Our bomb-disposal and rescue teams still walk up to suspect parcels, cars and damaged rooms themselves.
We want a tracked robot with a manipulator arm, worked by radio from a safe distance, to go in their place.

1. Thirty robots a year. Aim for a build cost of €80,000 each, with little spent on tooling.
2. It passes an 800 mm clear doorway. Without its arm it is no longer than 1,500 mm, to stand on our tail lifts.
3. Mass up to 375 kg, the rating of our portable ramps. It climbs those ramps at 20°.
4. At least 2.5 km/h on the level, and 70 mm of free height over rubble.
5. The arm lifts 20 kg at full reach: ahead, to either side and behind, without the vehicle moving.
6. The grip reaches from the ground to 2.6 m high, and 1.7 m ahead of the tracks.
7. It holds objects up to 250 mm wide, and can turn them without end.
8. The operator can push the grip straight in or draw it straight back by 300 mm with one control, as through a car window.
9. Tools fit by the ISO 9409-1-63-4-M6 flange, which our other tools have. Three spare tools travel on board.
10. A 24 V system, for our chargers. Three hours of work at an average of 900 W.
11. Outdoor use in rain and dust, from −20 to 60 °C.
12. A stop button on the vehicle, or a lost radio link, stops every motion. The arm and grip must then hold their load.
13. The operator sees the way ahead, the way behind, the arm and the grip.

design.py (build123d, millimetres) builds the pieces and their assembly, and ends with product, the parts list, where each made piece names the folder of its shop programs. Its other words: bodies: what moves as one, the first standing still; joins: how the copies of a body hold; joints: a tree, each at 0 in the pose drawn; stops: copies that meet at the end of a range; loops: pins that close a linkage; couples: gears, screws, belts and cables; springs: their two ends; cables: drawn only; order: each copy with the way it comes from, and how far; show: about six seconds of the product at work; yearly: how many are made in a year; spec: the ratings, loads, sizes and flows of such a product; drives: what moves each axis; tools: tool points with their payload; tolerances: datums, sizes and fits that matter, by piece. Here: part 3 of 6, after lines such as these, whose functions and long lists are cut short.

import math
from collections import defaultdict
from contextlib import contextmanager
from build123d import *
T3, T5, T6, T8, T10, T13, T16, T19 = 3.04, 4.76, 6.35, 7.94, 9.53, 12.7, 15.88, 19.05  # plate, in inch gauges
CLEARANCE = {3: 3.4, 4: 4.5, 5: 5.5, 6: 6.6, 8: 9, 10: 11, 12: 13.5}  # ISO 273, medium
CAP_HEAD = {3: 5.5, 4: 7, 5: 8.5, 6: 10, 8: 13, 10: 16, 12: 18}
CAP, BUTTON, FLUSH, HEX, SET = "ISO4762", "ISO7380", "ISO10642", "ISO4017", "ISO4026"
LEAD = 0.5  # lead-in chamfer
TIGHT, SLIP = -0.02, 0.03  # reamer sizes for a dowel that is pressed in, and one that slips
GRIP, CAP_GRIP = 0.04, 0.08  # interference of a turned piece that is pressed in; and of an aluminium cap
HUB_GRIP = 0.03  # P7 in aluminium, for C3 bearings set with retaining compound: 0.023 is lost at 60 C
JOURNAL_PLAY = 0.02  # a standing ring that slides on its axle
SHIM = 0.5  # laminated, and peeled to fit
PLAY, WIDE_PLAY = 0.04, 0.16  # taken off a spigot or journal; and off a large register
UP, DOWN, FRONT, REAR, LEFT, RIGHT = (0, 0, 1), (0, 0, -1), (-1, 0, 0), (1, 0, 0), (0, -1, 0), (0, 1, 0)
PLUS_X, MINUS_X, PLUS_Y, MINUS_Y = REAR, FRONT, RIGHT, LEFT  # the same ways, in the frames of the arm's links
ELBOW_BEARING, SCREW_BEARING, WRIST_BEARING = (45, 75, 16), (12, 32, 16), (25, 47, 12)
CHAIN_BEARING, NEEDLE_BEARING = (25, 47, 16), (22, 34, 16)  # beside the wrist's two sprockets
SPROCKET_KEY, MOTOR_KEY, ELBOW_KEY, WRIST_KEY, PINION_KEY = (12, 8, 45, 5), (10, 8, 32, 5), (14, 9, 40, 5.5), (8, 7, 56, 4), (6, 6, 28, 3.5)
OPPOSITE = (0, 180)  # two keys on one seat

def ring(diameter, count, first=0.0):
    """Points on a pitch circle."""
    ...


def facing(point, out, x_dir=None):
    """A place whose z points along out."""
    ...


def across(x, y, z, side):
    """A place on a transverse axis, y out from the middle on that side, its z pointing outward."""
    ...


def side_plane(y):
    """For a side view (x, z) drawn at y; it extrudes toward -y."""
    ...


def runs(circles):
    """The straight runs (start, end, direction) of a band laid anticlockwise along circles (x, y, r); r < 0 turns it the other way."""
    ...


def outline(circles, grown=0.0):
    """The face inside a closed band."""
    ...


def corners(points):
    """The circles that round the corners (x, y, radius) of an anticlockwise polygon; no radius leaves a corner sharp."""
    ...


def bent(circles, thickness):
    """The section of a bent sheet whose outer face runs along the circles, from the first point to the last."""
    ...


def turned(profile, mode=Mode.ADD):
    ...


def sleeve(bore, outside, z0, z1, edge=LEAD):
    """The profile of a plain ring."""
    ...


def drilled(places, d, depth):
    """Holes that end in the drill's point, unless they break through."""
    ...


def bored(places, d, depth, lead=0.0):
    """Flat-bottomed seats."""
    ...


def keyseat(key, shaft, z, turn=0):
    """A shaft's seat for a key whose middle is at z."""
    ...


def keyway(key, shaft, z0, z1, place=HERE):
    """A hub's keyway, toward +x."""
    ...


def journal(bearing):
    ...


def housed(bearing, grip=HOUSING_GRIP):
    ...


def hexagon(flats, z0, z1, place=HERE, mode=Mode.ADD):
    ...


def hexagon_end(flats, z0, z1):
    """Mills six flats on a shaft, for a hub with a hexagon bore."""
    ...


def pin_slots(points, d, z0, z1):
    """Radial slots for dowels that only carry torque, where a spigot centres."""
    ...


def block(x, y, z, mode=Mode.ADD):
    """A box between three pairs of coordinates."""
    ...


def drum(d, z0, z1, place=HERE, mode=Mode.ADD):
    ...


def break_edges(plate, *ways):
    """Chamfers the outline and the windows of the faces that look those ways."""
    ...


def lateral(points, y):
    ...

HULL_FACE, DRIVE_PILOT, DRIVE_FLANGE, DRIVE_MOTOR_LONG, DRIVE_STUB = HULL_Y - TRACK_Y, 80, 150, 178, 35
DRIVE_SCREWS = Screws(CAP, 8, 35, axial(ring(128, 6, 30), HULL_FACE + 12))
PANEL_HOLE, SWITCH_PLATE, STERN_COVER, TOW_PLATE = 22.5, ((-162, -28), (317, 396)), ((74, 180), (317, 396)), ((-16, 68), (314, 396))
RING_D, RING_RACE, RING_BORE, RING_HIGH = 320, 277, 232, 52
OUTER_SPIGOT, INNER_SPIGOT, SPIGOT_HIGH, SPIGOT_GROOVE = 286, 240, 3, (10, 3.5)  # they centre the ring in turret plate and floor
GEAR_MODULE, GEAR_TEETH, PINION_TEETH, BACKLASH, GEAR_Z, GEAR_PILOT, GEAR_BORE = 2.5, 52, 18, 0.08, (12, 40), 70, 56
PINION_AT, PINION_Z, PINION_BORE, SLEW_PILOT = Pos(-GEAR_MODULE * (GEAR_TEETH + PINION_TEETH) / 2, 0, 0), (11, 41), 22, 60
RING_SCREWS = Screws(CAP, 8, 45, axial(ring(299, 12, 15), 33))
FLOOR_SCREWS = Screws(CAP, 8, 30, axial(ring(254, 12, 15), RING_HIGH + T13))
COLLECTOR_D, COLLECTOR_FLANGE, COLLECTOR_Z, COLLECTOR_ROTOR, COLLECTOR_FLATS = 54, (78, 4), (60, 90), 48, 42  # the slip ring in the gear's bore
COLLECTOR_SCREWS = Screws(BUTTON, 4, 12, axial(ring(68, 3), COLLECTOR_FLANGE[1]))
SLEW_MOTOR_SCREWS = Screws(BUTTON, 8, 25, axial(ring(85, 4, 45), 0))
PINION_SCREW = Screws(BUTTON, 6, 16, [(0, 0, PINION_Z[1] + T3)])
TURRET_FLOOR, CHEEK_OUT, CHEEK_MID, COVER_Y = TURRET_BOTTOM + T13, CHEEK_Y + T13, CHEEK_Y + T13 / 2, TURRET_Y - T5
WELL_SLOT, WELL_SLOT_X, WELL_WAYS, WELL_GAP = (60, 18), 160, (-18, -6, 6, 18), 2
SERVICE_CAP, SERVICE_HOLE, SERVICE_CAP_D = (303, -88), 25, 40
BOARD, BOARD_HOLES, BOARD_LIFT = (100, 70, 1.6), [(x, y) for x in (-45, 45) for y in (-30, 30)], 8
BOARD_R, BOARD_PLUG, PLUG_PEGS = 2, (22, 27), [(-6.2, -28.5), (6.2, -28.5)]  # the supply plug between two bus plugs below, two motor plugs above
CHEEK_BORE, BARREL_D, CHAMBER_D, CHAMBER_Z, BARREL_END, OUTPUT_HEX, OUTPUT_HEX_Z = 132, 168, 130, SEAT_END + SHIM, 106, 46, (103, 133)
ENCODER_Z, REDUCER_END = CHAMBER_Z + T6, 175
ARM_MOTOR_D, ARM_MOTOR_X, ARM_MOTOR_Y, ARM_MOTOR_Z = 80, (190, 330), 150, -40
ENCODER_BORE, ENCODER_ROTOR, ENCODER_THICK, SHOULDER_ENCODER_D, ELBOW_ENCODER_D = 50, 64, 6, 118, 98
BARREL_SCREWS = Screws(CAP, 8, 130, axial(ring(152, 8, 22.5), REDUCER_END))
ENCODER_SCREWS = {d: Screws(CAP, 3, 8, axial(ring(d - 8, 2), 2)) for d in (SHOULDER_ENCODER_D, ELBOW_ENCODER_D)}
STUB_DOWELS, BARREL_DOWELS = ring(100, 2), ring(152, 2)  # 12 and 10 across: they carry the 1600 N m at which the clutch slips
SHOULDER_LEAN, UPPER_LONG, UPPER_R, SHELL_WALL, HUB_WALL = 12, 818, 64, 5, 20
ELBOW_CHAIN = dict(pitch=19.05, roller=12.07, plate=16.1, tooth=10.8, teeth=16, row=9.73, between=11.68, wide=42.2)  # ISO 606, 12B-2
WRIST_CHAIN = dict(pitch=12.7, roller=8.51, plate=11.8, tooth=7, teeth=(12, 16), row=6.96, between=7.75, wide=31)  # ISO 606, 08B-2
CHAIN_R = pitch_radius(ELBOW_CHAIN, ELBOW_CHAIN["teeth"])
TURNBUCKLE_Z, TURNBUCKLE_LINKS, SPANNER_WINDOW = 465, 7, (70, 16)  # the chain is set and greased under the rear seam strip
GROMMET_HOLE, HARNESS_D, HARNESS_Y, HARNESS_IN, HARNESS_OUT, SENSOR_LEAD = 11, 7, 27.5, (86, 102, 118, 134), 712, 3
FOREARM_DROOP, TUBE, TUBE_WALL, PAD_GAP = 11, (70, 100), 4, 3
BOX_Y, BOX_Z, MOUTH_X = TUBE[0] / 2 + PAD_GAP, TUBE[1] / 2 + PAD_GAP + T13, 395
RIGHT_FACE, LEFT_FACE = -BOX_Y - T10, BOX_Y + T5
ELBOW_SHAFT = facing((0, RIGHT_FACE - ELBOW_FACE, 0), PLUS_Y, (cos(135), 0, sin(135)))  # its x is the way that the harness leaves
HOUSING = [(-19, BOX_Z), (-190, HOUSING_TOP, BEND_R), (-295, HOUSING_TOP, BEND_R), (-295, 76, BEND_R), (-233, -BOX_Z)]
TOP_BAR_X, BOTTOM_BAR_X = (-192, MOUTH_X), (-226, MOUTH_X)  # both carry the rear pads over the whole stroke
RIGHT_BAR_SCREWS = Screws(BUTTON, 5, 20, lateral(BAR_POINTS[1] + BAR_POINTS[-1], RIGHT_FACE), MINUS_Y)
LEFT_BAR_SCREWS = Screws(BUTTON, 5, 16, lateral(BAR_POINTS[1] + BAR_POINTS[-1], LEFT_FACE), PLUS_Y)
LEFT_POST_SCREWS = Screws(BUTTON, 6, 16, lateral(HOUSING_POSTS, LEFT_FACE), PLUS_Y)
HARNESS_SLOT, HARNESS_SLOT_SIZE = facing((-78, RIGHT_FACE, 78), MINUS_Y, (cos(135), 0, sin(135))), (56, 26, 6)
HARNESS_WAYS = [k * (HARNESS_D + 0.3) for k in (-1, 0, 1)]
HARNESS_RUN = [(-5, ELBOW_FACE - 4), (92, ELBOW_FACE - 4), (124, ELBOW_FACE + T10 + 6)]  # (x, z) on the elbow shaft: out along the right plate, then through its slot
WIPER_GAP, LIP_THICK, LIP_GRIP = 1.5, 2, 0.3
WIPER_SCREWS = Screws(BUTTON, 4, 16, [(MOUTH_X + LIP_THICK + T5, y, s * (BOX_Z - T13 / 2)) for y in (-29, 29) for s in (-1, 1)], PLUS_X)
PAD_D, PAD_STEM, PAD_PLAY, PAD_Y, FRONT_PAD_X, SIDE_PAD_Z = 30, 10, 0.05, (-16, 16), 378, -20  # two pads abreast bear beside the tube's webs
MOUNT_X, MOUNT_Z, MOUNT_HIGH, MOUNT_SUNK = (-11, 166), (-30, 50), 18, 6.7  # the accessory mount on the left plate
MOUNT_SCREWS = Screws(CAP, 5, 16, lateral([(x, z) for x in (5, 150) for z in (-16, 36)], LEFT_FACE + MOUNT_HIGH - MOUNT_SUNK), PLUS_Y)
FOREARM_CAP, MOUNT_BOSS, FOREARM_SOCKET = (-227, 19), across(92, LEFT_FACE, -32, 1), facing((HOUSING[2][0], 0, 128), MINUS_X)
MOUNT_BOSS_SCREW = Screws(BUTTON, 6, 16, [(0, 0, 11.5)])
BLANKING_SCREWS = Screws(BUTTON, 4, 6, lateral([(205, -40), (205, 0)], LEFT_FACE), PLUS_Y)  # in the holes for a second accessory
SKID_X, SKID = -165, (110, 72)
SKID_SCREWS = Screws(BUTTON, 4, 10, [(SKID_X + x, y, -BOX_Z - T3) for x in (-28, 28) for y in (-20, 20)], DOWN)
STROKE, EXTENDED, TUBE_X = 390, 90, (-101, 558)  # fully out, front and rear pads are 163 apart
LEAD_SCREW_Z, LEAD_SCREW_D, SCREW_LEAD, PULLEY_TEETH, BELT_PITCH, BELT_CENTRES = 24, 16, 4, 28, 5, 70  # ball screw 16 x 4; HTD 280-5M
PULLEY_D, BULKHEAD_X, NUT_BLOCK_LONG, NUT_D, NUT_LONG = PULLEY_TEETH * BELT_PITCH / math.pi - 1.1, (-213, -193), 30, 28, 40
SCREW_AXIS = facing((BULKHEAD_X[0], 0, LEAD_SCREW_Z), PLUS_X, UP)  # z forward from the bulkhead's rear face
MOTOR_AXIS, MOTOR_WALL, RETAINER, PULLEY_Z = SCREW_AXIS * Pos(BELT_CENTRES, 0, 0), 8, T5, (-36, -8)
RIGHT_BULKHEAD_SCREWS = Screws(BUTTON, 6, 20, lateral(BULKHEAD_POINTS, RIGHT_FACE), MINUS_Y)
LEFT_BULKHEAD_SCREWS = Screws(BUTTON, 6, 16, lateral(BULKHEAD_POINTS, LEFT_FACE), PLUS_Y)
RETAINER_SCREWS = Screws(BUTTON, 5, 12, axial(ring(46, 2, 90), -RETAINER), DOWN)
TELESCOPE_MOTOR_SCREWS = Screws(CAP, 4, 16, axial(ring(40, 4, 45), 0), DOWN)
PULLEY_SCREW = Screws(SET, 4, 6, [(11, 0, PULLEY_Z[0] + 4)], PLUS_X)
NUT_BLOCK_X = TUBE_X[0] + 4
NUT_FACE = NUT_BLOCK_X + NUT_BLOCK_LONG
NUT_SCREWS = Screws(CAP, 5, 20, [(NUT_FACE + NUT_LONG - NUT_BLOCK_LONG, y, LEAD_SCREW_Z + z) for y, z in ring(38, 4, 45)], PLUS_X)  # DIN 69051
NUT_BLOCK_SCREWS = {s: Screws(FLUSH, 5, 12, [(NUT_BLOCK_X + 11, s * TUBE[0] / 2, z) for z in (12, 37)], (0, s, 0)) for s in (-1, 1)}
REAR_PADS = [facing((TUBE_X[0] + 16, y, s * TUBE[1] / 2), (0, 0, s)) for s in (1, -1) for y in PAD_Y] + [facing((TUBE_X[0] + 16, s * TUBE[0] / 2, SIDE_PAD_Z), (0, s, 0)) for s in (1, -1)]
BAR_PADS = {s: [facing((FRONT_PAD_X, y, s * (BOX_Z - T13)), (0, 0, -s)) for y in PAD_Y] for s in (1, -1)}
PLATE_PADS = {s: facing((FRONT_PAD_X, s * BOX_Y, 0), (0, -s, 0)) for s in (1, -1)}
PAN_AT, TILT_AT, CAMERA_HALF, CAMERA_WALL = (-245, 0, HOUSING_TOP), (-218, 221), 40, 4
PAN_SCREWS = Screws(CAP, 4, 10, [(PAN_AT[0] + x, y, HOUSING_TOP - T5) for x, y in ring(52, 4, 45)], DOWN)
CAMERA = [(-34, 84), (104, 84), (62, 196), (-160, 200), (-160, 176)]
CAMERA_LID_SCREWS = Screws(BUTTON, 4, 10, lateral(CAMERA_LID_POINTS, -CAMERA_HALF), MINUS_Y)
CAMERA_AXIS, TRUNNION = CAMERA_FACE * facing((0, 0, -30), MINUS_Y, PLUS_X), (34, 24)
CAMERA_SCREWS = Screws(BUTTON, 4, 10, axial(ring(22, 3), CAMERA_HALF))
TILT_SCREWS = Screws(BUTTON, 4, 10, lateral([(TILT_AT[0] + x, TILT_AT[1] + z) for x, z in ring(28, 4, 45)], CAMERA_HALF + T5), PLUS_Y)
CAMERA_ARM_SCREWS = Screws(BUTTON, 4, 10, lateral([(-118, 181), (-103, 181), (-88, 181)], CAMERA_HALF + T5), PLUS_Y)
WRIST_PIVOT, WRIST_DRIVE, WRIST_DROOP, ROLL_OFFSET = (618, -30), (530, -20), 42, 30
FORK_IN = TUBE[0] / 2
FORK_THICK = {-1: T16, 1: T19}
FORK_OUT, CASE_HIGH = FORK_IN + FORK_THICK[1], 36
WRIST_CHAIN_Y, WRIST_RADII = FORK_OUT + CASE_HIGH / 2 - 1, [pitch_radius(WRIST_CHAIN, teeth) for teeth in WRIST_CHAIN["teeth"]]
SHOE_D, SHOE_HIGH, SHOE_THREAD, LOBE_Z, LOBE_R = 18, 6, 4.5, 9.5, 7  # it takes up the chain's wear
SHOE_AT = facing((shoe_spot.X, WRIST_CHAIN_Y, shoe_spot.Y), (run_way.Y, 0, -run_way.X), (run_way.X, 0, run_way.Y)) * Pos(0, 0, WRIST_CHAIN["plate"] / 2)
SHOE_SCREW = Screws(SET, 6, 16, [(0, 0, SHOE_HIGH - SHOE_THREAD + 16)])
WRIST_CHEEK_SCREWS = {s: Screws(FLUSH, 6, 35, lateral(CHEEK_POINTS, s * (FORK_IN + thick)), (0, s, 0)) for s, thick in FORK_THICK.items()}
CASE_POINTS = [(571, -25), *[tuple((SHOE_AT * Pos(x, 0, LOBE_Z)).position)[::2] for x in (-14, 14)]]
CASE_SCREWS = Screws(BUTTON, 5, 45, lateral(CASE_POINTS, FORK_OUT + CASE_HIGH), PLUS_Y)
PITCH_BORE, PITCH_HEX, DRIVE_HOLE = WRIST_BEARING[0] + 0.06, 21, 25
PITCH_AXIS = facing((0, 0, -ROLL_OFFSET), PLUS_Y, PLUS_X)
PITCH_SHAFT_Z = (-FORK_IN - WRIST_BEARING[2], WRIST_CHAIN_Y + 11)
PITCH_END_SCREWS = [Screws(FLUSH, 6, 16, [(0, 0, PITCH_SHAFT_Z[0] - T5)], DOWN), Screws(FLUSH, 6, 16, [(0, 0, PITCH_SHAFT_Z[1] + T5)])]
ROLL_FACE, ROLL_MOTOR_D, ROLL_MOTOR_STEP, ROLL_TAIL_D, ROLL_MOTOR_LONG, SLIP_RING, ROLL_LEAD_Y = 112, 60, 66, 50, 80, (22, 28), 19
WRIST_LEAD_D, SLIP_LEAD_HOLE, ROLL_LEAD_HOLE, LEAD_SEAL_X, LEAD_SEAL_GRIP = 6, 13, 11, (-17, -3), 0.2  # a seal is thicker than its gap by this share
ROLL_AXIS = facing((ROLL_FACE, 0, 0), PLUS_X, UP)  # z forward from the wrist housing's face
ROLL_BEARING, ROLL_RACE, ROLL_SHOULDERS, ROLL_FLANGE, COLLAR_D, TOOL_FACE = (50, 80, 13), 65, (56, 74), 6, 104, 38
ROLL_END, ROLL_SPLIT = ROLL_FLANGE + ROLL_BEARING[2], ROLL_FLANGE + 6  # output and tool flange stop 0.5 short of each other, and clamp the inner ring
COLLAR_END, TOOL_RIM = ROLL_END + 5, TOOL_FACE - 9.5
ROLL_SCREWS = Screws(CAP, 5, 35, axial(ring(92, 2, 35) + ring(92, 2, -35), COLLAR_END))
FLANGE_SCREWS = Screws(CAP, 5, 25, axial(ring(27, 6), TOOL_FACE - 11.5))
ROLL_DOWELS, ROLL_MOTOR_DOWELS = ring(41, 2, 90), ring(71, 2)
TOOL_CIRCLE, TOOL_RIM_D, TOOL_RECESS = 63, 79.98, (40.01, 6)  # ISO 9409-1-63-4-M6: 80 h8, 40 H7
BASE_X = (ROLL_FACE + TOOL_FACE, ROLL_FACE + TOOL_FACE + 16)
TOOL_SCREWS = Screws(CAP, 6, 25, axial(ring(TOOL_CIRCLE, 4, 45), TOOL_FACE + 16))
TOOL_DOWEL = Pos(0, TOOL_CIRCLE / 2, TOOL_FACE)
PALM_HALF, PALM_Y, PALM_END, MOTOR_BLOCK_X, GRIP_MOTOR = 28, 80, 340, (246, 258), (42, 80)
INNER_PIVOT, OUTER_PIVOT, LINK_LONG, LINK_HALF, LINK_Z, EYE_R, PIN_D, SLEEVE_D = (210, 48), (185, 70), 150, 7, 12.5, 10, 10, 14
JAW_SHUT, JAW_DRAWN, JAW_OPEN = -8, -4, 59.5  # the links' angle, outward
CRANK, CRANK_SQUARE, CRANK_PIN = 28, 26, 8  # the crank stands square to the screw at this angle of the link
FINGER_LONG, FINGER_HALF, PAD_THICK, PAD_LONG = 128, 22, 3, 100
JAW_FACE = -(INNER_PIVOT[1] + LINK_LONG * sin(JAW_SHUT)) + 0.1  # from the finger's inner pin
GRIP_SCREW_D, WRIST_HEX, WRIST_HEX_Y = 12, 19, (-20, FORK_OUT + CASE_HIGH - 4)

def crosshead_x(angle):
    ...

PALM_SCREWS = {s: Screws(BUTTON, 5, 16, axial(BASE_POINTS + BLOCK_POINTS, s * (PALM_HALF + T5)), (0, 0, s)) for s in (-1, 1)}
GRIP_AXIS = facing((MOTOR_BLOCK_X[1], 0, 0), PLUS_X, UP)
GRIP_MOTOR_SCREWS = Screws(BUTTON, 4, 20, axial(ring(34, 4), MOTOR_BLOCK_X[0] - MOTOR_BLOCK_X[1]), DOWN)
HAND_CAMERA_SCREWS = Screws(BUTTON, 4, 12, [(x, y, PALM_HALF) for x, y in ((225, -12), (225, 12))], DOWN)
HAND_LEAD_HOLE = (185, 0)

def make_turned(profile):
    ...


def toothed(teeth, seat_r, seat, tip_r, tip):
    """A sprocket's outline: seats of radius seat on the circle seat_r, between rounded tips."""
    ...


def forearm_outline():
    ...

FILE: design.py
def make_forearm_left_plate():
    with BuildPart() as plate:
        with BuildSketch(side_plane(LEFT_FACE)):
            add(forearm_outline())
        extrude(amount=T5)
        break_edges(plate, PLUS_Y, MINUS_Y)
        for screws in (LEFT_BAR_SCREWS, LEFT_POST_SCREWS, LEFT_BULKHEAD_SCREWS):
            screws.clear()
        MOUNT_SCREWS.tap_through()
        MOUNT_BOSS_SCREW.tap_through(MOUNT_BOSS.inverse())
        BLANKING_SCREWS.tap_through()
        bored([across(FOREARM_CAP[0], LEFT_FACE, FOREARM_CAP[1], 1)], SERVICE_HOLE, T5)
        bored([PLATE_PADS[1]], PAD_STEM + TIGHT, T5)
    return plate.part


def make_bar(span, way):
    with BuildPart() as bar:
        block(span, (-BOX_Y, BOX_Y), (way * (BOX_Z - T13), way * BOX_Z))
        break_edges(bar, (0, 0, way))
        for screws in (RIGHT_BAR_SCREWS, LEFT_BAR_SCREWS, WIPER_SCREWS, SKID_SCREWS):
            screws.tap()
        bored(BAR_PADS[way], PAD_STEM + TIGHT, T13)
    return bar.part


def make_forearm_top_bar():
    return make_bar(TOP_BAR_X, 1)


def make_forearm_bottom_bar():
    return make_bar(BOTTOM_BAR_X, -1)


def short_of(corner, toward, by):
    return tuple(Vector(*corner[:2]) + (Vector(*toward[:2]) - Vector(*corner[:2])).normalized() * by)[:2]


BAND = [short_of(*HOUSING[:2], 8), *HOUSING[1:-1], short_of(HOUSING[-1], HOUSING[-2], 0.5)]


def make_forearm_band():
    """Closes the rear housing; welded to the right plate."""
    with BuildPart() as strip:
        with BuildSketch(Plane.XZ):
            add(bent(corners(BAND), T5))
        extrude(amount=BOX_Y, both=True)
        PAN_SCREWS.clear()
        bored([Pos(PAN_AT)], 20, T5)
        bored([FOREARM_SOCKET], PANEL_HOLE, T5)
    return strip.part


def make_mouth_frame(x, thick, gap):
    with BuildPart() as frame:
        with BuildSketch(Plane.YZ.offset(x)):
            with Locations(((LEFT_FACE + RIGHT_FACE) / 2, 0)):
                RectangleRounded(LEFT_FACE - RIGHT_FACE, 2 * BOX_Z, 2)
            RectangleRounded(TUBE[0] + 2 * gap, TUBE[1] + 2 * gap, TUBE_WALL + gap, mode=Mode.SUBTRACT)
        extrude(amount=thick)
        WIPER_SCREWS.clear()
    return frame.part


def make_wiper():
    """Clamps the lip, and stands clear of the tube."""
    return make_mouth_frame(MOUTH_X + LIP_THICK, T5, WIPER_GAP)


def make_wiper_lip():
    return make_mouth_frame(MOUTH_X, LIP_THICK, -LIP_GRIP)


def make_skid_plate():
    with BuildPart() as plate:
        with BuildSketch(Plane.XY.offset(-BOX_Z)), Locations((SKID_X, 0)):
            RectangleRounded(*SKID, 6)
        extrude(amount=-T3)
        SKID_SCREWS.clear()
    return plate.part


MOUNT_BOSS_PROFILE = [(CLEARANCE[6], 0), (44, 0, LEAD), (44, 11.5, 2), (CLEARANCE[6], 11.5)]


def make_mount_boss():
    """Takes the recoil of what the mount carries."""
    return make_turned(MOUNT_BOSS_PROFILE)


PAD_PROFILE = [(0, -3.8), (PAD_STEM + GRIP, -3.8, LEAD), (PAD_STEM + GRIP, SHIM), (PAD_D, SHIM), (PAD_D, PAD_GAP - PAD_PLAY, 0.8), (0, PAD_GAP - PAD_PLAY)]


def make_guide_pad():
    return make_turned(PAD_PROFILE)


def make_accessory_mount():
    (x0, x1), (z0, z1), leg = MOUNT_X, MOUNT_Z, 32
    with BuildPart() as mount:
        with BuildSketch(side_plane(LEFT_FACE + MOUNT_HIGH)):
            add(outline(corners([(x0, z0, 6), (x0 + leg, z0, 6), (x0 + leg, 14, 9), (x1 - leg, 14, 9), (x1 - leg, z0, 6), (x1, z0, 6), (x1, z1, 6), (x0, z1, 6)])))
        extrude(amount=MOUNT_HIGH)
        break_edges(mount, PLUS_Y)
        MOUNT_SCREWS.clear(sunk=MOUNT_SUNK)
        bored([across(x, LEFT_FACE + MOUNT_HIGH, 32, 1) for x in (37, 118)], 10, MOUNT_HIGH)
    return mount.part


def make_screw_bulkhead():
    """Carries the lead screw's bearing and the telescope's gearmotor; z forward, x up."""
    thick = BULKHEAD_X[1] - BULKHEAD_X[0]
    with BuildPart() as bulkhead:
        with BuildSketch():
            add(outline(corners([(-42, -BOX_Y), (BELT_CENTRES + 26, -BOX_Y, 12), (BELT_CENTRES + 26, BOX_Y, 12), (-42, BOX_Y)])))
        extrude(amount=thick)
        block((BELT_CENTRES - 28, BELT_CENTRES + 30), (-BOX_Y, BOX_Y), (MOTOR_WALL, thick), Mode.SUBTRACT)
        rear = facing((0, 0, 0), DOWN)
        bored([rear], housed(SCREW_BEARING), SCREW_BEARING[2], LEAD)
        bored([rear, Pos(BELT_CENTRES, 0, 0) * rear], 26, thick)
        RETAINER_SCREWS.tap()
        TELESCOPE_MOTOR_SCREWS.clear(Pos(-BELT_CENTRES, 0, 0))
        RIGHT_BULKHEAD_SCREWS.tap(SCREW_AXIS)
        LEFT_BULKHEAD_SCREWS.tap(SCREW_AXIS)
    return bulkhead.part


def make_bearing_retainer():
    with BuildPart() as retainer:
        with BuildSketch():
            add(outline([(0, 0, 21), (0, 23, 8)]))
            add(outline([(0, 0, 21), (0, -23, 8)]))
            Circle(13, mode=Mode.SUBTRACT)
        extrude(amount=-RETAINER)
        RETAINER_SCREWS.clear()
    return retainer.part


def make_end_buffer():
    with BuildPart() as buffer:
        with BuildSketch():
            Circle(20)
            Circle(13, mode=Mode.SUBTRACT)
        extrude(amount=NUT_BLOCK_X - EXTENDED - BULKHEAD_X[1])
    return buffer.part


def make_inner_tube():
    with BuildPart() as tube:
        with BuildSketch(Plane.YZ.offset(TUBE_X[0])):
            RectangleRounded(*TUBE, TUBE_WALL)
            Rectangle(TUBE[0] - 2 * TUBE_WALL, TUBE[1] - 2 * TUBE_WALL, mode=Mode.SUBTRACT)
        extrude(amount=TUBE_X[1] - TUBE_X[0])
        bored(REAR_PADS, PAD_STEM + TIGHT, TUBE_WALL)
        for side in (-1, 1):
            NUT_BLOCK_SCREWS[side].clear()
            WRIST_CHEEK_SCREWS[side].clear()
        bored([across(WRIST_DRIVE[0], FORK_IN, WRIST_DRIVE[1], 1)], DRIVE_HOLE, TUBE_WALL)
        bored([facing((488, y, -TUBE[1] / 2), DOWN) for y in (-20, 20)], 4.5, TUBE_WALL)  # drains, ahead of the front pads over the whole stroke
    return tube.part


CORE_Y, CORE_Z = (size / 2 - TUBE_WALL - SHIM for size in TUBE)  # what goes into the tube is 1 under its bore, and shimmed to it


def make_nut_block():
    with BuildPart() as carrier:
        block((NUT_BLOCK_X, NUT_FACE), (-CORE_Y, CORE_Y), (5, CORE_Z))
        chamfer(carrier.edges().filter_by(Axis.X), 2)
        bored([facing((NUT_FACE, 0, LEAD_SCREW_Z), PLUS_X)], NUT_D + PLAY, NUT_BLOCK_LONG, LEAD)
        NUT_SCREWS.tap()
        for side in (-1, 1):
            NUT_BLOCK_SCREWS[side].tap()
    return carrier.part


def make_camera_housing():
    """With its lid, a yoke in which the camera swings; open ahead and below."""
    with BuildPart() as housing:
        with BuildSketch(side_plane(CAMERA_HALF)):
            add(outline(corners([(*point, 5) for point in CAMERA])))
        extrude(amount=2 * CAMERA_HALF - T3)
        with BuildSketch(side_plane(CAMERA_HALF - CAMERA_WALL)):
            add(outline(corners([(-10, 70), (125, 70), (125, 180), (40, 180, 9), (-30, 192, 9), (-128, 192, 9), (-128, 168, 9), (-20, 101, 9), (-10, 101)])))
        extrude(amount=2 * CAMERA_HALF, mode=Mode.SUBTRACT)
        CAMERA_LID_SCREWS.tap()
        CAMERA_SCREWS.clear(CAMERA_AXIS.inverse())
        CAMERA_ARM_SCREWS.tap_through(more=2)
        bored([facing((CAMERA[3][0], 10, 186), MINUS_X)], 9, 45)
    return housing.part


def make_camera_lid():
    with BuildPart() as lid:
        with BuildSketch(side_plane(T3 - CAMERA_HALF)):
            add(outline(corners([(*point, 5) for point in CAMERA])))
        extrude(amount=T3)
        CAMERA_LID_SCREWS.clear()
    return lid.part


def make_camera_arm():
    with BuildPart() as arm:
        with BuildSketch(side_plane(CAMERA_HALF + T5)):
            add(outline([(*TILT_AT, 23), (-120, 182, 12), (-88, 182, 12), (-105, 212, 12)]))
        extrude(amount=T5)
        TILT_SCREWS.clear()
        CAMERA_ARM_SCREWS.clear()
    return arm.part


# ================================================================ wrist
WRIST_SEAT, WRIST_SHOULDER, NEEDLE_SEAT, NEEDLE_SHOULDER, NEEDLE_Y = housed(WRIST_BEARING, HUB_GRIP), 40, housed(NEEDLE_BEARING, GRIP), 28, FORK_IN + 0.5

def make_wrist_cheek(side):
    """side 1 is the left one, which carries the chain case. The bearings go in from the inner face, against shoulders."""
    thick = FORK_THICK[side]
    pivot, drive_seat = (facing((x, side * FORK_IN, z), (0, -side, 0)) for x, z in (WRIST_PIVOT, WRIST_DRIVE))
    with BuildPart() as cheek:
        with BuildSketch(side_plane(max(side * FORK_IN, side * (FORK_IN + thick)))):
            add(outline([(498, -44, 5), *[(*point, 9) for point in CASE_POINTS[1:]], (632, -70, 10), (703, -28, 4), (696, 42, 4), (588, 46, 4), (566, 28, -10), (518, -7, 25)]))
        extrude(amount=thick)
        with BuildSketch(side_plane(side * FORK_IN)):
            add(outline(corners([(650, -60, 9), (699, -27, 9), (693, 39, 9), (590, 43, 9), (576, 6, 9), (650, 6, 20)])))
        extrude(amount=thick - 4, dir=(0, side, 0), mode=Mode.SUBTRACT)
        bored([pivot], WRIST_SEAT, (CHAIN_BEARING if side > 0 else WRIST_BEARING)[2], LEAD)
        bored([pivot], WRIST_SHOULDER, thick)
        WRIST_CHEEK_SCREWS[side].clear()
        if side > 0:
            bored([drive_seat], NEEDLE_SEAT, NEEDLE_Y - FORK_IN + NEEDLE_BEARING[2], LEAD)
            bored([drive_seat], NEEDLE_SHOULDER, thick)
            CASE_SCREWS.tap()
    return cheek.part


def make_left_wrist_cheek():
    return make_wrist_cheek(1)


def make_right_wrist_cheek():
    return make_wrist_cheek(-1)


def make_chain_case():
    with BuildPart() as case:
        with BuildSketch(side_plane(FORK_OUT + CASE_HIGH)):
            add(outline([(*WRIST_DRIVE, 36), *[(*point, LOBE_R) for point in CASE_POINTS[1:]], (*WRIST_PIVOT, 43)]))
        extrude(amount=CASE_HIGH)
        with BuildSketch(side_plane(FORK_OUT + CASE_HIGH + 4)), Locations(WRIST_PIVOT):
            Circle(24)
            Circle(16, mode=Mode.SUBTRACT)
        extrude(amount=4)
        with BuildSketch(side_plane(FORK_OUT + CASE_HIGH - 2)):
            add(outline([(*WRIST_DRIVE, 32.5), (*WRIST_PIVOT, 39.5)]))
            with Locations(CASE_POINTS[0]):
                Circle(6, mode=Mode.SUBTRACT)
        extrude(amount=CASE_HIGH - 2, mode=Mode.SUBTRACT)
        with BuildSketch(Plane(SHOE_AT * Rot(90, 0, 0))):
            RectangleRounded(SHOE_D + 6, 2 * SHOE_HIGH + 0.6, 6)
        extrude(amount=CASE_HIGH / 2 - 1, both=True, mode=Mode.SUBTRACT)
        bored([SHOE_AT * Pos(0, 0, LOBE_Z + LOBE_R)], SHOE_SCREW.m, 12)
        CASE_SCREWS.clear()
    return case.part


SHOE_PROFILE = [(0, 0), (SHOE_D, 0, 1), (SHOE_D, SHOE_HIGH, 2), (0, SHOE_HIGH)]


def make_chain_shoe():
    """Sits on the tip of its set screw, and bears on the chain's middle plates."""
    with BuildPart() as shoe:
        turned(SHOE_PROFILE)
        SHOE_SCREW.tap_through()
    return shoe.part


def make_wrist_housing():
    with BuildPart() as housing:
        with BuildSketch(Plane.XZ):
            add(outline([(0, -ROLL_OFFSET, 38), (50, -58, -13), (ROLL_FACE, -45, 0), (ROLL_FACE, 45, 0), (76, 62, 4), (63, 49, -12), (24, 20, 8)]))
        extrude(amount=FORK_IN - 0.6, both=True)
        drum(31, -FORK_IN, FORK_IN, PITCH_AXIS)
        drum(PITCH_BORE, -FORK_IN, FORK_IN, PITCH_AXIS, Mode.SUBTRACT)
        keyway(WRIST_KEY, WRIST_BEARING[0], -FORK_IN, FORK_IN, PITCH_AXIS)
        bored([ROLL_AXIS], ROLL_MOTOR_D + 0.1, ROLL_MOTOR_STEP + 1, LEAD)
        bored([ROLL_AXIS], ROLL_TAIL_D + 2, ROLL_MOTOR_LONG + 1)
        bored([ROLL_AXIS * Pos(0, ROLL_LEAD_Y, 0)], ROLL_LEAD_HOLE, ROLL_FACE + 40)  # the roll motor's lead
        drilled([ROLL_AXIS * Pos(x, y, 0) for x, y in ROLL_MOTOR_DOWELS], 4 + TIGHT, 8)
        bored([ROLL_AXIS], SLIP_RING[0], ROLL_MOTOR_LONG + SLIP_RING[1] + 2)
        bored([ROLL_AXIS], SLIP_LEAD_HOLE, ROLL_FACE + 40)
        ROLL_SCREWS.tap(ROLL_AXIS.inverse())
    return housing.part


PITCH_SHAFT_PROFILE = [(0, PITCH_SHAFT_Z[0] + 0.2), (journal(WRIST_BEARING), PITCH_SHAFT_Z[0] + 0.2, LEAD), (journal(WRIST_BEARING), PITCH_SHAFT_Z[1] - 0.2, LEAD), (0, PITCH_SHAFT_Z[1] - 0.2)]
PITCH_HEX_Z = (FORK_IN + CHAIN_BEARING[2], PITCH_SHAFT_Z[1])


def make_pitch_shaft():
    with BuildPart() as shaft:
        turned(PITCH_SHAFT_PROFILE)
        keyseat(WRIST_KEY, WRIST_BEARING[0], 0)
        hexagon_end(PITCH_HEX, *PITCH_HEX_Z)
        for screw in PITCH_END_SCREWS:
            screw.tap()
    return shaft.part


DRIVE_JOURNAL_Y = (CORE_Y, FORK_OUT + 0.6)
DRIVE_COLLAR, RELIEF_D, RELIEF_WIDE = 24, 21.4, 2  # the needle bearing's inner ring stops on the collar, beside a grinding relief
WRIST_DRIVE_SHAFT_PROFILE = [(0, WRIST_HEX_Y[0]), (DRIVE_COLLAR, WRIST_HEX_Y[0], 3), (DRIVE_COLLAR, NEEDLE_Y), (RELIEF_D, NEEDLE_Y), (RELIEF_D, NEEDLE_Y + RELIEF_WIDE),
                             (journal(NEEDLE_BEARING), NEEDLE_Y + RELIEF_WIDE), (journal(NEEDLE_BEARING), WRIST_HEX_Y[1], LEAD), (0, WRIST_HEX_Y[1])]


def make_wrist_drive_shaft():
    with BuildPart() as shaft:
        turned(WRIST_DRIVE_SHAFT_PROFILE)
        hexagon_end(WRIST_HEX, WRIST_HEX_Y[0], DRIVE_JOURNAL_Y[0])
        hexagon_end(WRIST_HEX, DRIVE_JOURNAL_Y[1], WRIST_HEX_Y[1])
    return shaft.part


def make_pitch_washer():
    with BuildPart() as washer:
        drum(31, 0, T5)
        PITCH_END_SCREWS[1].clear(Pos(0, 0, PITCH_SHAFT_Z[1]))
    return washer.part


ROLL_COLLAR_PROFILE = [(ROLL_BEARING[1] + PLAY, 0.5, LEAD), (COLLAR_D, 0.5, 1), (COLLAR_D, COLLAR_END, 1), (ROLL_SHOULDERS[1], COLLAR_END), (ROLL_SHOULDERS[1], ROLL_END), (ROLL_BEARING[1] + PLAY, ROLL_END)]
TOOL_FLANGE_PROFILE = [(14, ROLL_SPLIT + 0.5, LEAD), (ROLL_BEARING[0] - JOURNAL_PLAY, ROLL_SPLIT + 0.5, LEAD), (ROLL_BEARING[0] - JOURNAL_PLAY, ROLL_END), (ROLL_SHOULDERS[0], ROLL_END), (ROLL_SHOULDERS[0], TOOL_RIM), (TOOL_RIM_D, TOOL_RIM, LEAD),
                       (TOOL_RIM_D, TOOL_FACE, LEAD), (TOOL_RECESS[0], TOOL_FACE, LEAD), (TOOL_RECESS[0], TOOL_FACE - TOOL_RECESS[1]), (14, TOOL_FACE - TOOL_RECESS[1], LEAD)]
TOOL_PIN_HOLE = 6.01  # H7


def make_roll_collar():
    with BuildPart() as collar:
        turned(ROLL_COLLAR_PROFILE)
        ROLL_SCREWS.clear()
    return collar.part


def make_tool_flange():
    """ISO 9409-1-63-4-M6, with its rim, recess and pin hole; the bore is the leads' way."""
    with BuildPart() as flange:
        turned(TOOL_FLANGE_PROFILE)
        FLANGE_SCREWS.clear(sunk=5.5)
        drilled([facing((x, y, ROLL_SPLIT + 0.5), DOWN) for x, y in ROLL_DOWELS], 4 + TIGHT, 7.5)
        bored([Pos(x, y, TOOL_FACE) for x, y in ring(TOOL_CIRCLE, 4, 45)], 6, TOOL_FACE - TOOL_RIM)
        bored([TOOL_DOWEL], TOOL_PIN_HOLE, TOOL_FACE - TOOL_RIM)
    return flange.part


# ================================================================ gripper
def make_gripper_base():
    with BuildPart() as base:
        block(BASE_X, (-PALM_Y + 10, PALM_Y - 10), (-PALM_HALF, PALM_HALF))
        chamfer(base.edges().filter_by(Axis.X), 1)
        drum(round(TOOL_RECESS[0]) - PLAY, TOOL_FACE - 5, TOOL_FACE, ROLL_AXIS)
        bored([ROLL_AXIS * Pos(0, 0, TOOL_FACE + 16)], 24, 21)
        bored([ROLL_AXIS * TOOL_DOWEL * Pos(0, 0, 16)], 6 + TIGHT, 16)
        TOOL_SCREWS.clear(ROLL_AXIS.inverse())
        for side in (-1, 1):
            PALM_SCREWS[side].tap()
    return base.part


def make_palm_plate():
    """Drawn as the upper one; the lower one is the same."""
    half = [(BASE_X[0], PALM_Y - 10, 3), (OUTER_PIVOT[0] - 10, PALM_Y + 2, 12), (250, PALM_Y - 4, 12), (275, 30, 12), (PALM_END, 20, 8)]
    with BuildPart() as plate:
        with BuildSketch(Plane.XY.offset(PALM_HALF)):
            add(outline(corners([(x, -y, r) for x, y, r in half] + half[::-1])))
        extrude(amount=T5)
        bored([Pos(x, s * y, PALM_HALF + T5) for x, y in (INNER_PIVOT, OUTER_PIVOT) for s in (-1, 1)], PIN_D + TIGHT, T5)
        bored([Pos(*HAND_LEAD_HOLE, PALM_HALF + T5)], 14, T5)
        PALM_SCREWS[1].clear()
        HAND_CAMERA_SCREWS.clear()
    return plate.part


def make_grip_motor_block():
    with BuildPart() as carrier:
        block(MOTOR_BLOCK_X, (-PALM_HALF, PALM_HALF), (-PALM_HALF, PALM_HALF))
        chamfer(carrier.edges().filter_by(Axis.X), 1)
        bored([GRIP_AXIS], 22, MOTOR_BLOCK_X[1] - MOTOR_BLOCK_X[0])
        GRIP_MOTOR_SCREWS.clear(GRIP_AXIS.inverse())
        for side in (-1, 1):
            PALM_SCREWS[side].tap()
    return carrier.part


def make_crosshead():
    with BuildPart() as nut:
        with BuildSketch():
            RectangleRounded(20, 2 * (INNER_PIVOT[1] - CRANK + 8), 6)
            with GridLocations(0, 2 * (INNER_PIVOT[1] - CRANK), 1, 2):
                Circle((CRANK_PIN + TIGHT) / 2, mode=Mode.SUBTRACT)
        extrude(amount=LINK_Z - 0.2, both=True)
        bored([facing((10, 0, 0), PLUS_X)], GRIP_SCREW_D, 20)
    return nut.part


def make_link(crank):
    """From its pivot along x; the inner one has a forked crank toward -y."""
    with BuildPart() as link:
        with BuildSketch():
            SlotCenterPoint((LINK_LONG / 2, 0), (0, 0), 2 * LINK_HALF)
            with Locations((0, 0), (LINK_LONG, 0)):
                Circle(EYE_R)
            if crank:
                with Locations(Rot(0, 0, -90 - CRANK_SQUARE)):
                    add(outline([(0, 0, EYE_R + 0.5), (CRANK + 6, -9, 3), (CRANK + 6, 9, 3)]))
                    with Locations((CRANK + 10, 0)):
                        SlotCenterToCenter(21, CRANK_PIN + 0.2, mode=Mode.SUBTRACT)
                add(outline([(0, 0, EYE_R + 1), (70, 0, LINK_HALF - 0.5)]))
        extrude(amount=T8 / 2, both=True)
        bored([Pos(0, 0, T8 / 2)], SLEEVE_D, T8)
        bored([Pos(LINK_LONG, 0, T8 / 2)], PIN_D + TIGHT, T8)
    return link.part


def make_inner_link():
    return make_link(True)


def make_outer_link():
    return make_link(False)


SLEEVE_END = PALM_HALF - 0.1
LINK_SLEEVE_PROFILE = [(PIN_D + SLIP, -SLEEVE_END), (SLEEVE_D + GRIP, -SLEEVE_END, LEAD), (SLEEVE_D + GRIP, -LINK_Z), (18, -LINK_Z), (18, LINK_Z), (SLEEVE_D + GRIP, LINK_Z), (SLEEVE_D + GRIP, SLEEVE_END, LEAD), (PIN_D + SLIP, SLEEVE_END)]
OUTER_PIN = (OUTER_PIVOT[0] - INNER_PIVOT[0], OUTER_PIVOT[1] - INNER_PIVOT[1])


def make_link_sleeve():
    return make_turned(LINK_SLEEVE_PROFILE)


def make_finger():
    """From its inner pin; the jaw faces -y."""
    face = JAW_FACE + PAD_THICK
    with BuildPart() as finger:
        with BuildSketch():
            add(outline([(*OUTER_PIN, EYE_R), (0, 0, EYE_R), (22, face + 4, 4), (FINGER_LONG - 2, face + 2, 2), (FINGER_LONG - 4, face + 9, 4), (70, face + 27, -10), (42, -2, 10)]))
        extrude(amount=FINGER_HALF, both=True)
        for side in (-1, 1):
            block((-40, EYE_R + 4), (-40, 40), (side * (LINK_Z - 0.2), side * FINGER_HALF), Mode.SUBTRACT)
        bored([Pos(0, 0, LINK_Z), Pos(*OUTER_PIN, LINK_Z)], PIN_D + SLIP, 2 * LINK_Z)
    return finger.part


def make_jaw_pad():
    with BuildPart() as pad:
        with BuildSketch():
            RectangleRounded(PAD_LONG, 2 * FINGER_HALF - 2, 3)
        extrude(amount=PAD_THICK)
    return pad.part


def make_joint_driver_board():
    with BuildPart() as board:
        with BuildSketch():
            RectangleRounded(*BOARD[:2], BOARD_R)
            with Locations(*BOARD_HOLES):
                Circle(1.6, mode=Mode.SUBTRACT)
            with Locations(*PLUG_PEGS):
                Circle(1.5, mode=Mode.SUBTRACT)  # for the supply plug, Molex Mega-Fit
        extrude(amount=BOARD[2])
    return board.part


# ================================================================ standard parts and bought units, drawn to their outer sizes
BUTTON_HEAD = {3: (5.7, 1.65), 4: (7.6, 2.2), 5: (9.5, 2.75), 6: (10.5, 3.3), 8: (14, 4.4), 10: (17.5, 5.5)}
HEXAGON_HEAD = {8: (13, 5.3), 10: (16, 6.4)}
SCREW_NAMES = {CAP: "Cap screw", BUTTON: "Button screw", FLUSH: "Countersunk screw", HEX: "Hexagon bolt", SET: "Set screw"}


def make_screw(standard, m, length):
    wide, high = {CAP: (CAP_HEAD[m], m), BUTTON: BUTTON_HEAD.get(m), HEX: HEXAGON_HEAD.get(m)}.get(standard, (m, 0))
    head = {CAP: [(m, 0), (wide, 0), (wide, high, m / 10), (0, high)], BUTTON: [(m, 0), (wide, 0), (wide, 0.15 * high), (0.8 * wide, 0.65 * high), (0.5 * wide, high), (0, high)],
            FLUSH: [(m, -0.62 * m), (2.24 * m, 0), (0, 0)]}.get(standard, [(m, 0), (0, 0)])
    with BuildPart() as screw:
        turned([(0, -length), (m, -length, 0.12 * m), *head])
        if standard == HEX:
            hexagon(wide, 0, high)
        else:
            hexagon(m * {CAP: 0.8, SET: 0.5}.get(standard, 0.62), high - 0.4 * m, high, mode=Mode.SUBTRACT)
    return screw.part


def make_nut(m, flats, high):
    with BuildPart() as nut:
        hexagon(flats, 0, high)
        drum(m, 0, high, mode=Mode.SUBTRACT)
    return nut.part


def make_lock_nut(m, flats, body, high):
    with BuildPart() as nut:
        hexagon(flats, 0, body)
        turned([(m, body), (0.94 * flats, body), (0.94 * flats, high, 0.9), (m, high)])
        drum(m, 0, body, mode=Mode.SUBTRACT)
    return nut.part


def make_grommet(hole, wall, bore):
    """Its flange stands on z = 0."""
    return make_turned([(bore, -wall, LEAD), (hole, -wall), (hole, 0), (hole + 4, 0), (hole + 4, 1.5, LEAD), (bore, 1.5, LEAD)])


def make_well_grommet():
    long, wide = WELL_SLOT
    with BuildPart() as grommet:
        with BuildSketch():
            SlotOverall(long, wide, rotation=90)
        extrude(amount=-T5)
        with BuildSketch():
            SlotOverall(long + 6, wide + 6, rotation=90)
        extrude(amount=4)
        for y, d in zip(WELL_WAYS, (HARNESS_D, HARNESS_D, HARNESS_D, SENSOR_LEAD)):
            drum(d, -T5, 4, Pos(0, y, 0), Mode.SUBTRACT)
    return grommet.part


def make_forearm_grommet():
    """Drawn where it lies about the elbow shaft, its soft ways bent as the harnesses run."""
    slot = Plane(ELBOW_SHAFT.inverse() * HARNESS_SLOT)
    with BuildPart() as grommet:
        with BuildSketch(slot):
            RectangleRounded(*HARNESS_SLOT_SIZE)
        extrude(amount=-T10)
        with BuildSketch(slot):
            offset(RectangleRounded(*HARNESS_SLOT_SIZE), 3)
        extrude(amount=2)
        for y in HARNESS_WAYS:
            with BuildLine() as run:
                FilletPolyline(lateral(HARNESS_RUN, y), radius=CABLE_BEND * HARNESS_D)
            with BuildSketch(Plane(run.line @ 0, z_dir=PLUS_X)):
                Circle(HARNESS_D / 2)
            sweep(mode=Mode.SUBTRACT)
    return grommet.part


def make_lead_seal(hole):
    """Drawn free; its hole squeezes it onto the lead."""
    return make_turned(sleeve(WRIST_LEAD_D, hole + LEAD_SEAL_GRIP * (hole - WRIST_LEAD_D), *LEAD_SEAL_X))


def make_rod(d, z0, z1):
    with BuildPart() as rod:
        drum(d, z0, z1)
    return rod.part


def make_ring(bore, outside, high):
    with BuildPart() as piece:
        drum(outside, 0, high)
        drum(bore, 0, high, mode=Mode.SUBTRACT)
    return piece.part


def make_bearing_ring(sizes, inner):
    bore, outside, width = sizes
    race = bore + 0.32 * (outside - bore)
    return make_turned(sleeve(bore, race, 0, width) if inner else sleeve(race + 0.6, outside, 0, width))


def make_key(key):
    with BuildPart() as piece:
        with BuildSketch():
            SlotOverall(key[2], key[0])
        extrude(amount=key[1])
    return piece.part


def make_chain(chain, radii, centres):
    """A duplex chain along x, about z = 0; the plates as bands, and the rollers of the two runs. Rollers between the teeth are left undrawn"""
    path, half = [(0, 0, radii[0]), (centres, 0, radii[1])], chain["wide"] / 2
    inner, outer = chain["row"] - chain["between"] / 2, chain["row"] + chain["between"] / 2
    rollers = [start + way * (k * chain["pitch"]) for start, end, way in runs(path + path[:1]) for k in range(3, int((end - start).length / chain["pitch"]) - 1)]
    with BuildPart() as loop:
        for z0, z1 in ((-half, -outer), (-inner, inner), (outer, half)):
            with BuildSketch(Plane.XY.offset(z0)):
                add(outline(path, chain["plate"] / 2))
                add(outline(path, -chain["plate"] / 2), mode=Mode.SUBTRACT)
            extrude(amount=z1 - z0)
        with BuildSketch(), Locations(*rollers):
            Circle(chain["roller"] / 2)
        extrude(amount=outer, both=True)
    return loop.part


def make_elbow_chain():
    """A turnbuckle with two lock nuts closes the rear run and tensions it; over the elbow's range it moves 187, clear of both wheels."""
    half, plate, wide = TURNBUCKLE_LINKS * ELBOW_CHAIN["pitch"] / 2, ELBOW_CHAIN["plate"] / 2, ELBOW_CHAIN["wide"] / 2
    stud, free = facing((TURNBUCKLE_Z, -CHAIN_R, 0), PLUS_X, UP), 24
    links = make_chain(ELBOW_CHAIN, (CHAIN_R, CHAIN_R), UPPER_LONG)
    with BuildPart() as chain:
        add(links)
        block((TURNBUCKLE_Z - half, TURNBUCKLE_Z + half), (-CHAIN_R - plate, plate - CHAIN_R), (-wide, wide))
        block((TURNBUCKLE_Z - free, TURNBUCKLE_Z + free), (-2 * CHAIN_R, 0), (-wide, wide), Mode.SUBTRACT)
        drum(12, -free, free, stud)
        for flats, z0, z1 in ((18, -free, 6 - free), (16, -7, 7), (18, free - 6, free)):
            hexagon(flats, z0, z1, stud)
    return chain.part


WRIST_CENTRES = Vector(*WRIST_PIVOT) - Vector(*WRIST_DRIVE)


def make_wrist_chain():
    return make_chain(WRIST_CHAIN, WRIST_RADII, WRIST_CENTRES.length)


def make_wrist_sprocket(driven):
    radius = WRIST_RADII[driven]
    span = PITCH_HEX_Z if driven else (DRIVE_JOURNAL_Y[1], WRIST_HEX_Y[1])
    with BuildPart() as sprocket:
        with BuildSketch(*[Plane.XY.offset(WRIST_CHAIN_Y + side * WRIST_CHAIN["row"]) for side in (-1, 1)]):
            add(toothed(WRIST_CHAIN["teeth"][driven], radius, WRIST_CHAIN["roller"] / 2 + 0.1, radius + 3, 1.5))
        extrude(amount=WRIST_CHAIN["tooth"] / 2, both=True)
        drum(2 * radius - WRIST_CHAIN["plate"] - 0.06, FORK_OUT + 0.8, PITCH_SHAFT_Z[1])
        drum(31, *span)
        hexagon((PITCH_HEX if driven else WRIST_HEX) + 0.02, *span, mode=Mode.SUBTRACT)
    return sprocket.part


MOTOR_FACE = HULL_FACE - T10


def make_track_gearmotor():
    with BuildPart() as case:
        drum(DRIVE_PILOT - PLAY, MOTOR_FACE, MOTOR_FACE + 4)
        drum(DRIVE_FLANGE, MOTOR_FACE - 62, MOTOR_FACE)  # gearbox
        drum(136, MOTOR_FACE - 148, MOTOR_FACE - 62)  # motor
        drum(112, MOTOR_FACE - DRIVE_MOTOR_LONG, MOTOR_FACE - 148)  # brake and encoder
        drum(61, HULL_FACE - 50.5, HULL_FACE, mode=Mode.SUBTRACT)
        DRIVE_SCREWS.tap()
    return case.part


def make_track_gearmotor_output():
    with BuildPart() as output:
        drum(60, HULL_FACE - 50, HULL_FACE - 6)
        drum(DRIVE_STUB, HULL_FACE - 45.1, HULL_FACE, mode=Mode.SUBTRACT)
        keyway(MOTOR_KEY, DRIVE_STUB, HULL_FACE - 45.1, HULL_FACE)
    return output.part


SLEW_MOTOR_D, SLEW_MOTOR_Z = 72, -T13 - 60


def make_slew_gearmotor():
    """Flat enough to lie over the batteries."""
    with BuildPart() as case:
        drum(SLEW_PILOT - PLAY, -T13, -3)
        drum(110, -T13 - 95, -T13)  # bevel and planetary stages, clutch and output encoder
        drum(SLEW_MOTOR_D, 0, 200, facing((0, 0, SLEW_MOTOR_Z), FRONT))  # first stage, motor and brake
        drum(28.6, -30.5, 0, mode=Mode.SUBTRACT)
        SLEW_MOTOR_SCREWS.tap()
    return case.part


def make_slew_gearmotor_shaft():
    with BuildPart() as shaft:
        drum(28, -30, PINION_Z[0])
        drum(PINION_BORE - PLAY, PINION_Z[0], PINION_Z[1] - 0.3)
        for turn in OPPOSITE:
            keyseat(PINION_KEY, PINION_BORE, sum(PINION_Z) / 2, turn)
        PINION_SCREW.tap()
    return shaft.part


def make_slewing_ring(inner):
    with BuildPart() as piece:
        if inner:
            turned(sleeve(RING_BORE, RING_RACE - 0.3, 8, RING_HIGH, 1))
            turned(sleeve(RING_BORE, INNER_SPIGOT - WIDE_PLAY, RING_HIGH - 2, RING_HIGH + SPIGOT_HIGH))
            turned(sleeve(RING_BORE + 4, RING_RACE + 12, 19, 31, 4))  # the row of balls
            FLOOR_SCREWS.tap()
        else:
            turned(sleeve(RING_RACE + 0.3, RING_D, 0, RING_HIGH - 10, 1))
            turned(sleeve(RING_RACE + 0.3, OUTER_SPIGOT - WIDE_PLAY, -SPIGOT_HIGH, 2))
            turned(sleeve(RING_BORE + 4, RING_RACE + 12.04, 18.98, 31.02, 4), Mode.SUBTRACT)
            RING_SCREWS.clear(sunk=9)
    return piece.part


def make_turret_slip_ring():
    with BuildPart() as stator:
        drum(GEAR_BORE - 0.3, -T13, 0)
        drum(COLLECTOR_FLANGE[0], 0, COLLECTOR_FLANGE[1])
        drum(COLLECTOR_D, 0, COLLECTOR_Z[0])
        drum(30.6, 20, COLLECTOR_Z[0], mode=Mode.SUBTRACT)
        drum(42.1, 19.95, 30.05, mode=Mode.SUBTRACT)
        COLLECTOR_SCREWS.clear()
    return stator.part


def make_turret_slip_ring_rotor():
    with BuildPart() as rotor:
        drum(COLLECTOR_ROTOR, COLLECTOR_Z[0] + 0.5, COLLECTOR_Z[1])
        block((-COLLECTOR_D, COLLECTOR_D), (-COLLECTOR_FLATS / 2, COLLECTOR_FLATS / 2), COLLECTOR_Z, Mode.INTERSECT)
        drum(30, 20, COLLECTOR_Z[1])
        drum(42, 20, 30)  # its bearing
    return rotor.part


def make_arm_gearmotor(side):
    """Two planetary stages on the shoulder axis; a spur stage feeds them from a worm stage with its slip clutch and motor."""
    end = COVER_Y - 3
    with BuildPart() as case:
        drum(BARREL_D, BARREL_END, REDUCER_END)
        drum(CHAMBER_D - PLAY, OUTPUT_HEX_Z[0], BARREL_END)
        drum(136, BARREL_END, end)
        block((0, ARM_MOTOR_X[0]), (-21, 21), (end - 36, end))
        block((90, ARM_MOTOR_X[0]), (-side * 45, side * 70), (ARM_MOTOR_Y - ARM_MOTOR_D / 2 - 1, end))
        drum(ARM_MOTOR_D, *ARM_MOTOR_X, facing((0, -side * ARM_MOTOR_Z, ARM_MOTOR_Y), PLUS_X))
        drum(91, OUTPUT_HEX_Z[0], OUTPUT_HEX_Z[1] + 6.5, mode=Mode.SUBTRACT)
        BARREL_SCREWS.clear()
        pin_slots(BARREL_DOWELS, 10, BARREL_END, BARREL_END + 14)
    return case.part


def make_arm_gearmotor_output():
    with BuildPart() as output:
        drum(90, OUTPUT_HEX_Z[0], OUTPUT_HEX_Z[1] + 6)
        hexagon(OUTPUT_HEX + 0.02, OUTPUT_HEX_Z[0], OUTPUT_HEX_Z[1] + 1, mode=Mode.SUBTRACT)
    return output.part


def make_encoder_stator(d):
    with BuildPart() as stator:
        drum(d, 0, 2)
        drum(d - 16, 0, ENCODER_THICK)
        drum(ENCODER_ROTOR + 1, 0, ENCODER_THICK, mode=Mode.SUBTRACT)
        ENCODER_SCREWS[d].clear()
    return stator.part


def make_telescope_gearmotor():
    with BuildPart() as case:
        drum(26 - PLAY, MOTOR_WALL - 3, MOTOR_WALL)
        drum(52, MOTOR_WALL, MOTOR_WALL + 80)
        drum(40, MOTOR_WALL + 80, MOTOR_WALL + 106)  # brake and encoder
        drum(17.6, 0, 20.5, mode=Mode.SUBTRACT)
        TELESCOPE_MOTOR_SCREWS.tap()
    return case.part


def flatted_end():
    """The 12 mm shaft end with a flat that takes a pulley."""
    drum(12, PULLEY_Z[0], 0)
    block((5, 6), (-6, 6), (PULLEY_Z[0], 0), Mode.SUBTRACT)


def make_telescope_gearmotor_shaft():
    with BuildPart() as shaft:
        flatted_end()
        drum(17, 0, 20)
    return shaft.part


def make_pulley():
    z0, z1 = PULLEY_Z[0] + 8, PULLEY_Z[1] - 1
    with BuildPart() as pulley:
        turned([(0, PULLEY_Z[0]), (22, PULLEY_Z[0]), (22, z0), (49, z0), (49, z0 + 1), (PULLEY_D, z0 + 1), (PULLEY_D, z1 - 1), (49, z1 - 1), (49, z1), (17, z1), (17, 0), (0, 0)])
        with BuildSketch():
            Circle(6.02)
            with Locations((6.02, 0)):
                Rectangle(2, 14, mode=Mode.SUBTRACT)
        extrude(amount=PULLEY_Z[0], mode=Mode.SUBTRACT)
        bored(PULLEY_SCREW.places, 4, 7)
    return pulley.part


def make_timing_belt():
    path = [(0, 0, PULLEY_D / 2 + 0.02), (BELT_CENTRES, 0, PULLEY_D / 2 + 0.02)]
    with BuildPart() as belt:
        with BuildSketch(Plane.XY.offset(PULLEY_Z[0] + 10)):
            add(outline(path, 1.8))
            add(outline(path), mode=Mode.SUBTRACT)
        extrude(amount=15)
    return belt.part


NUT_FRONT = NUT_FACE + NUT_LONG - NUT_BLOCK_LONG - BULKHEAD_X[0]
COLLAR_AT = NUT_FRONT + STROKE - EXTENDED


def make_lead_screw():
    with BuildPart() as screw:
        flatted_end()
        drum(10, PULLEY_Z[0] - 13, PULLEY_Z[0])
        drum(SCREW_BEARING[0], 0, SCREW_BEARING[2])
        drum(LEAD_SCREW_D, SCREW_BEARING[2], COLLAR_AT)
        drum(26, COLLAR_AT, COLLAR_AT + 5)
    return screw.part


def make_lead_nut():
    with BuildPart() as nut:
        drum(NUT_D, NUT_FRONT - NUT_LONG + 1, NUT_FRONT)
        with BuildSketch(Plane.XY.offset(NUT_FRONT)):
            Circle(24)
            Rectangle(40, 48, mode=Mode.INTERSECT)
        extrude(amount=NUT_BLOCK_LONG - NUT_LONG)
        drum(LEAD_SCREW_D + 0.2, 0, NUT_FRONT, mode=Mode.SUBTRACT)
        NUT_SCREWS.clear(SCREW_AXIS)
    return nut.part


WRIST_DRIVE_AXIS = across(WRIST_DRIVE[0], 0, WRIST_DRIVE[1], 1)
WRIST_MOTOR_X, WRIST_LEAD_Z, WRIST_LEAD_WAY = (372, 493, TUBE_X[1] - 1), 33, 15


def make_wrist_gearmotor():
    """Its bevel head sits in the tube's end; drawn where it lies in the forearm."""
    with BuildPart() as case:
        block(WRIST_MOTOR_X[1:], (-CORE_Y, CORE_Y), (-CORE_Z, CORE_Z))
        chamfer(case.edges().filter_by(Axis.X), 2)
        drum(50, *WRIST_MOTOR_X[:2], facing((0, 0, WRIST_DRIVE[1]), PLUS_X))
        drum(30.6, -26.5, CORE_Y, WRIST_DRIVE_AXIS, Mode.SUBTRACT)
        drum(WRIST_LEAD_WAY, *WRIST_MOTOR_X[1:], facing((0, 0, WRIST_LEAD_Z), PLUS_X), Mode.SUBTRACT)
        for side in (-1, 1):
            WRIST_CHEEK_SCREWS[side].tap()
    return case.part


def make_lead_brush():
    """Fills the way of the wrist's two leads; its bristles are drawn as one body, parted by the leads."""
    with BuildPart() as brush:
        drum(WRIST_LEAD_WAY, -12, 0)
        for x in (-3.3, 3.3):
            drum(WRIST_LEAD_D, -12, 0, Pos(x, 0, 0), Mode.SUBTRACT)
    return brush.part


def make_tube_shim(x, z, screws):
    """Drawn as the left one."""
    with BuildPart() as shim:
        block(x, (CORE_Y, CORE_Y + SHIM), z)
        drum(32, 0, FORK_IN, WRIST_DRIVE_AXIS, Mode.SUBTRACT)
        screws.clear()
    return shim.part


def make_wrist_gearmotor_output():
    with BuildPart() as output:
        drum(30, -26, CORE_Y)
        hexagon(WRIST_HEX + 0.02, WRIST_HEX_Y[0] - 1, CORE_Y, mode=Mode.SUBTRACT)
    return output.part


def make_roll_gearmotor():
    with BuildPart() as case:
        drum(ROLL_MOTOR_D, -ROLL_MOTOR_STEP, 0)
        drum(ROLL_TAIL_D, -ROLL_MOTOR_LONG, -ROLL_MOTOR_STEP)  # brake and encoder
        drum(ROLL_BEARING[1], 0, ROLL_FLANGE)
        drum(16.6, -ROLL_MOTOR_LONG, 0, mode=Mode.SUBTRACT)
        drum(ROLL_BEARING[0] + 0.6, -8.5, ROLL_FLANGE, mode=Mode.SUBTRACT)
        drum(ROLL_RACE, ROLL_FLANGE - 3, ROLL_FLANGE, mode=Mode.SUBTRACT)
        pin_slots(ROLL_MOTOR_DOWELS, 4, 0, ROLL_FLANGE)
    return case.part


def make_roll_gearmotor_output():
    with BuildPart() as output:
        seat = ROLL_BEARING[0] - JOURNAL_PLAY
        turned([(12, -ROLL_MOTOR_LONG), (16, -ROLL_MOTOR_LONG), (16, -8), (seat, -8), (seat, ROLL_SPLIT, LEAD), (12, ROLL_SPLIT)])
        turned(sleeve(20, ROLL_SHOULDERS[0], ROLL_FLANGE - 2.5, ROLL_FLANGE, 0.2))
        FLANGE_SCREWS.tap()
        drilled([Pos(x, y, ROLL_SPLIT) for x, y in ROLL_DOWELS], 4 + SLIP, 7)
    return output.part


def make_roll_bearing(inner):
    return make_turned(sleeve(ROLL_BEARING[0], ROLL_RACE - 0.6, ROLL_FLANGE, ROLL_END) if inner else sleeve(ROLL_RACE, ROLL_BEARING[1], ROLL_FLANGE, ROLL_END))


def make_slip_ring():
    with BuildPart() as stator:
        drum(SLIP_RING[0] - 2 * PLAY, -ROLL_MOTOR_LONG - SLIP_RING[1] - 2, -ROLL_MOTOR_LONG - 2)
        drum(12.5, -ROLL_MOTOR_LONG - 12.5, -ROLL_MOTOR_LONG, mode=Mode.SUBTRACT)
    return stator.part


def make_grip_gearmotor():
    with BuildPart() as case:
        drum(22 - PLAY, -8, 0)
        drum(GRIP_MOTOR[0], 0, GRIP_MOTOR[1])
        drum(GRIP_SCREW_D + 0.6, -8, 14.5, mode=Mode.SUBTRACT)
        GRIP_MOTOR_SCREWS.tap()
    return case.part

SPINDLE_END = crosshead_x(JAW_SHUT) - 12 - MOTOR_BLOCK_X[1]


def make_pan_base():
    with BuildPart() as base:
        drum(66, 0, 7)
        drum(24.6, 3, 7, mode=Mode.SUBTRACT)
        bored(PAN_SCREWS.seen_from(Pos(PAN_AT)), 4, 11)
    return base.part
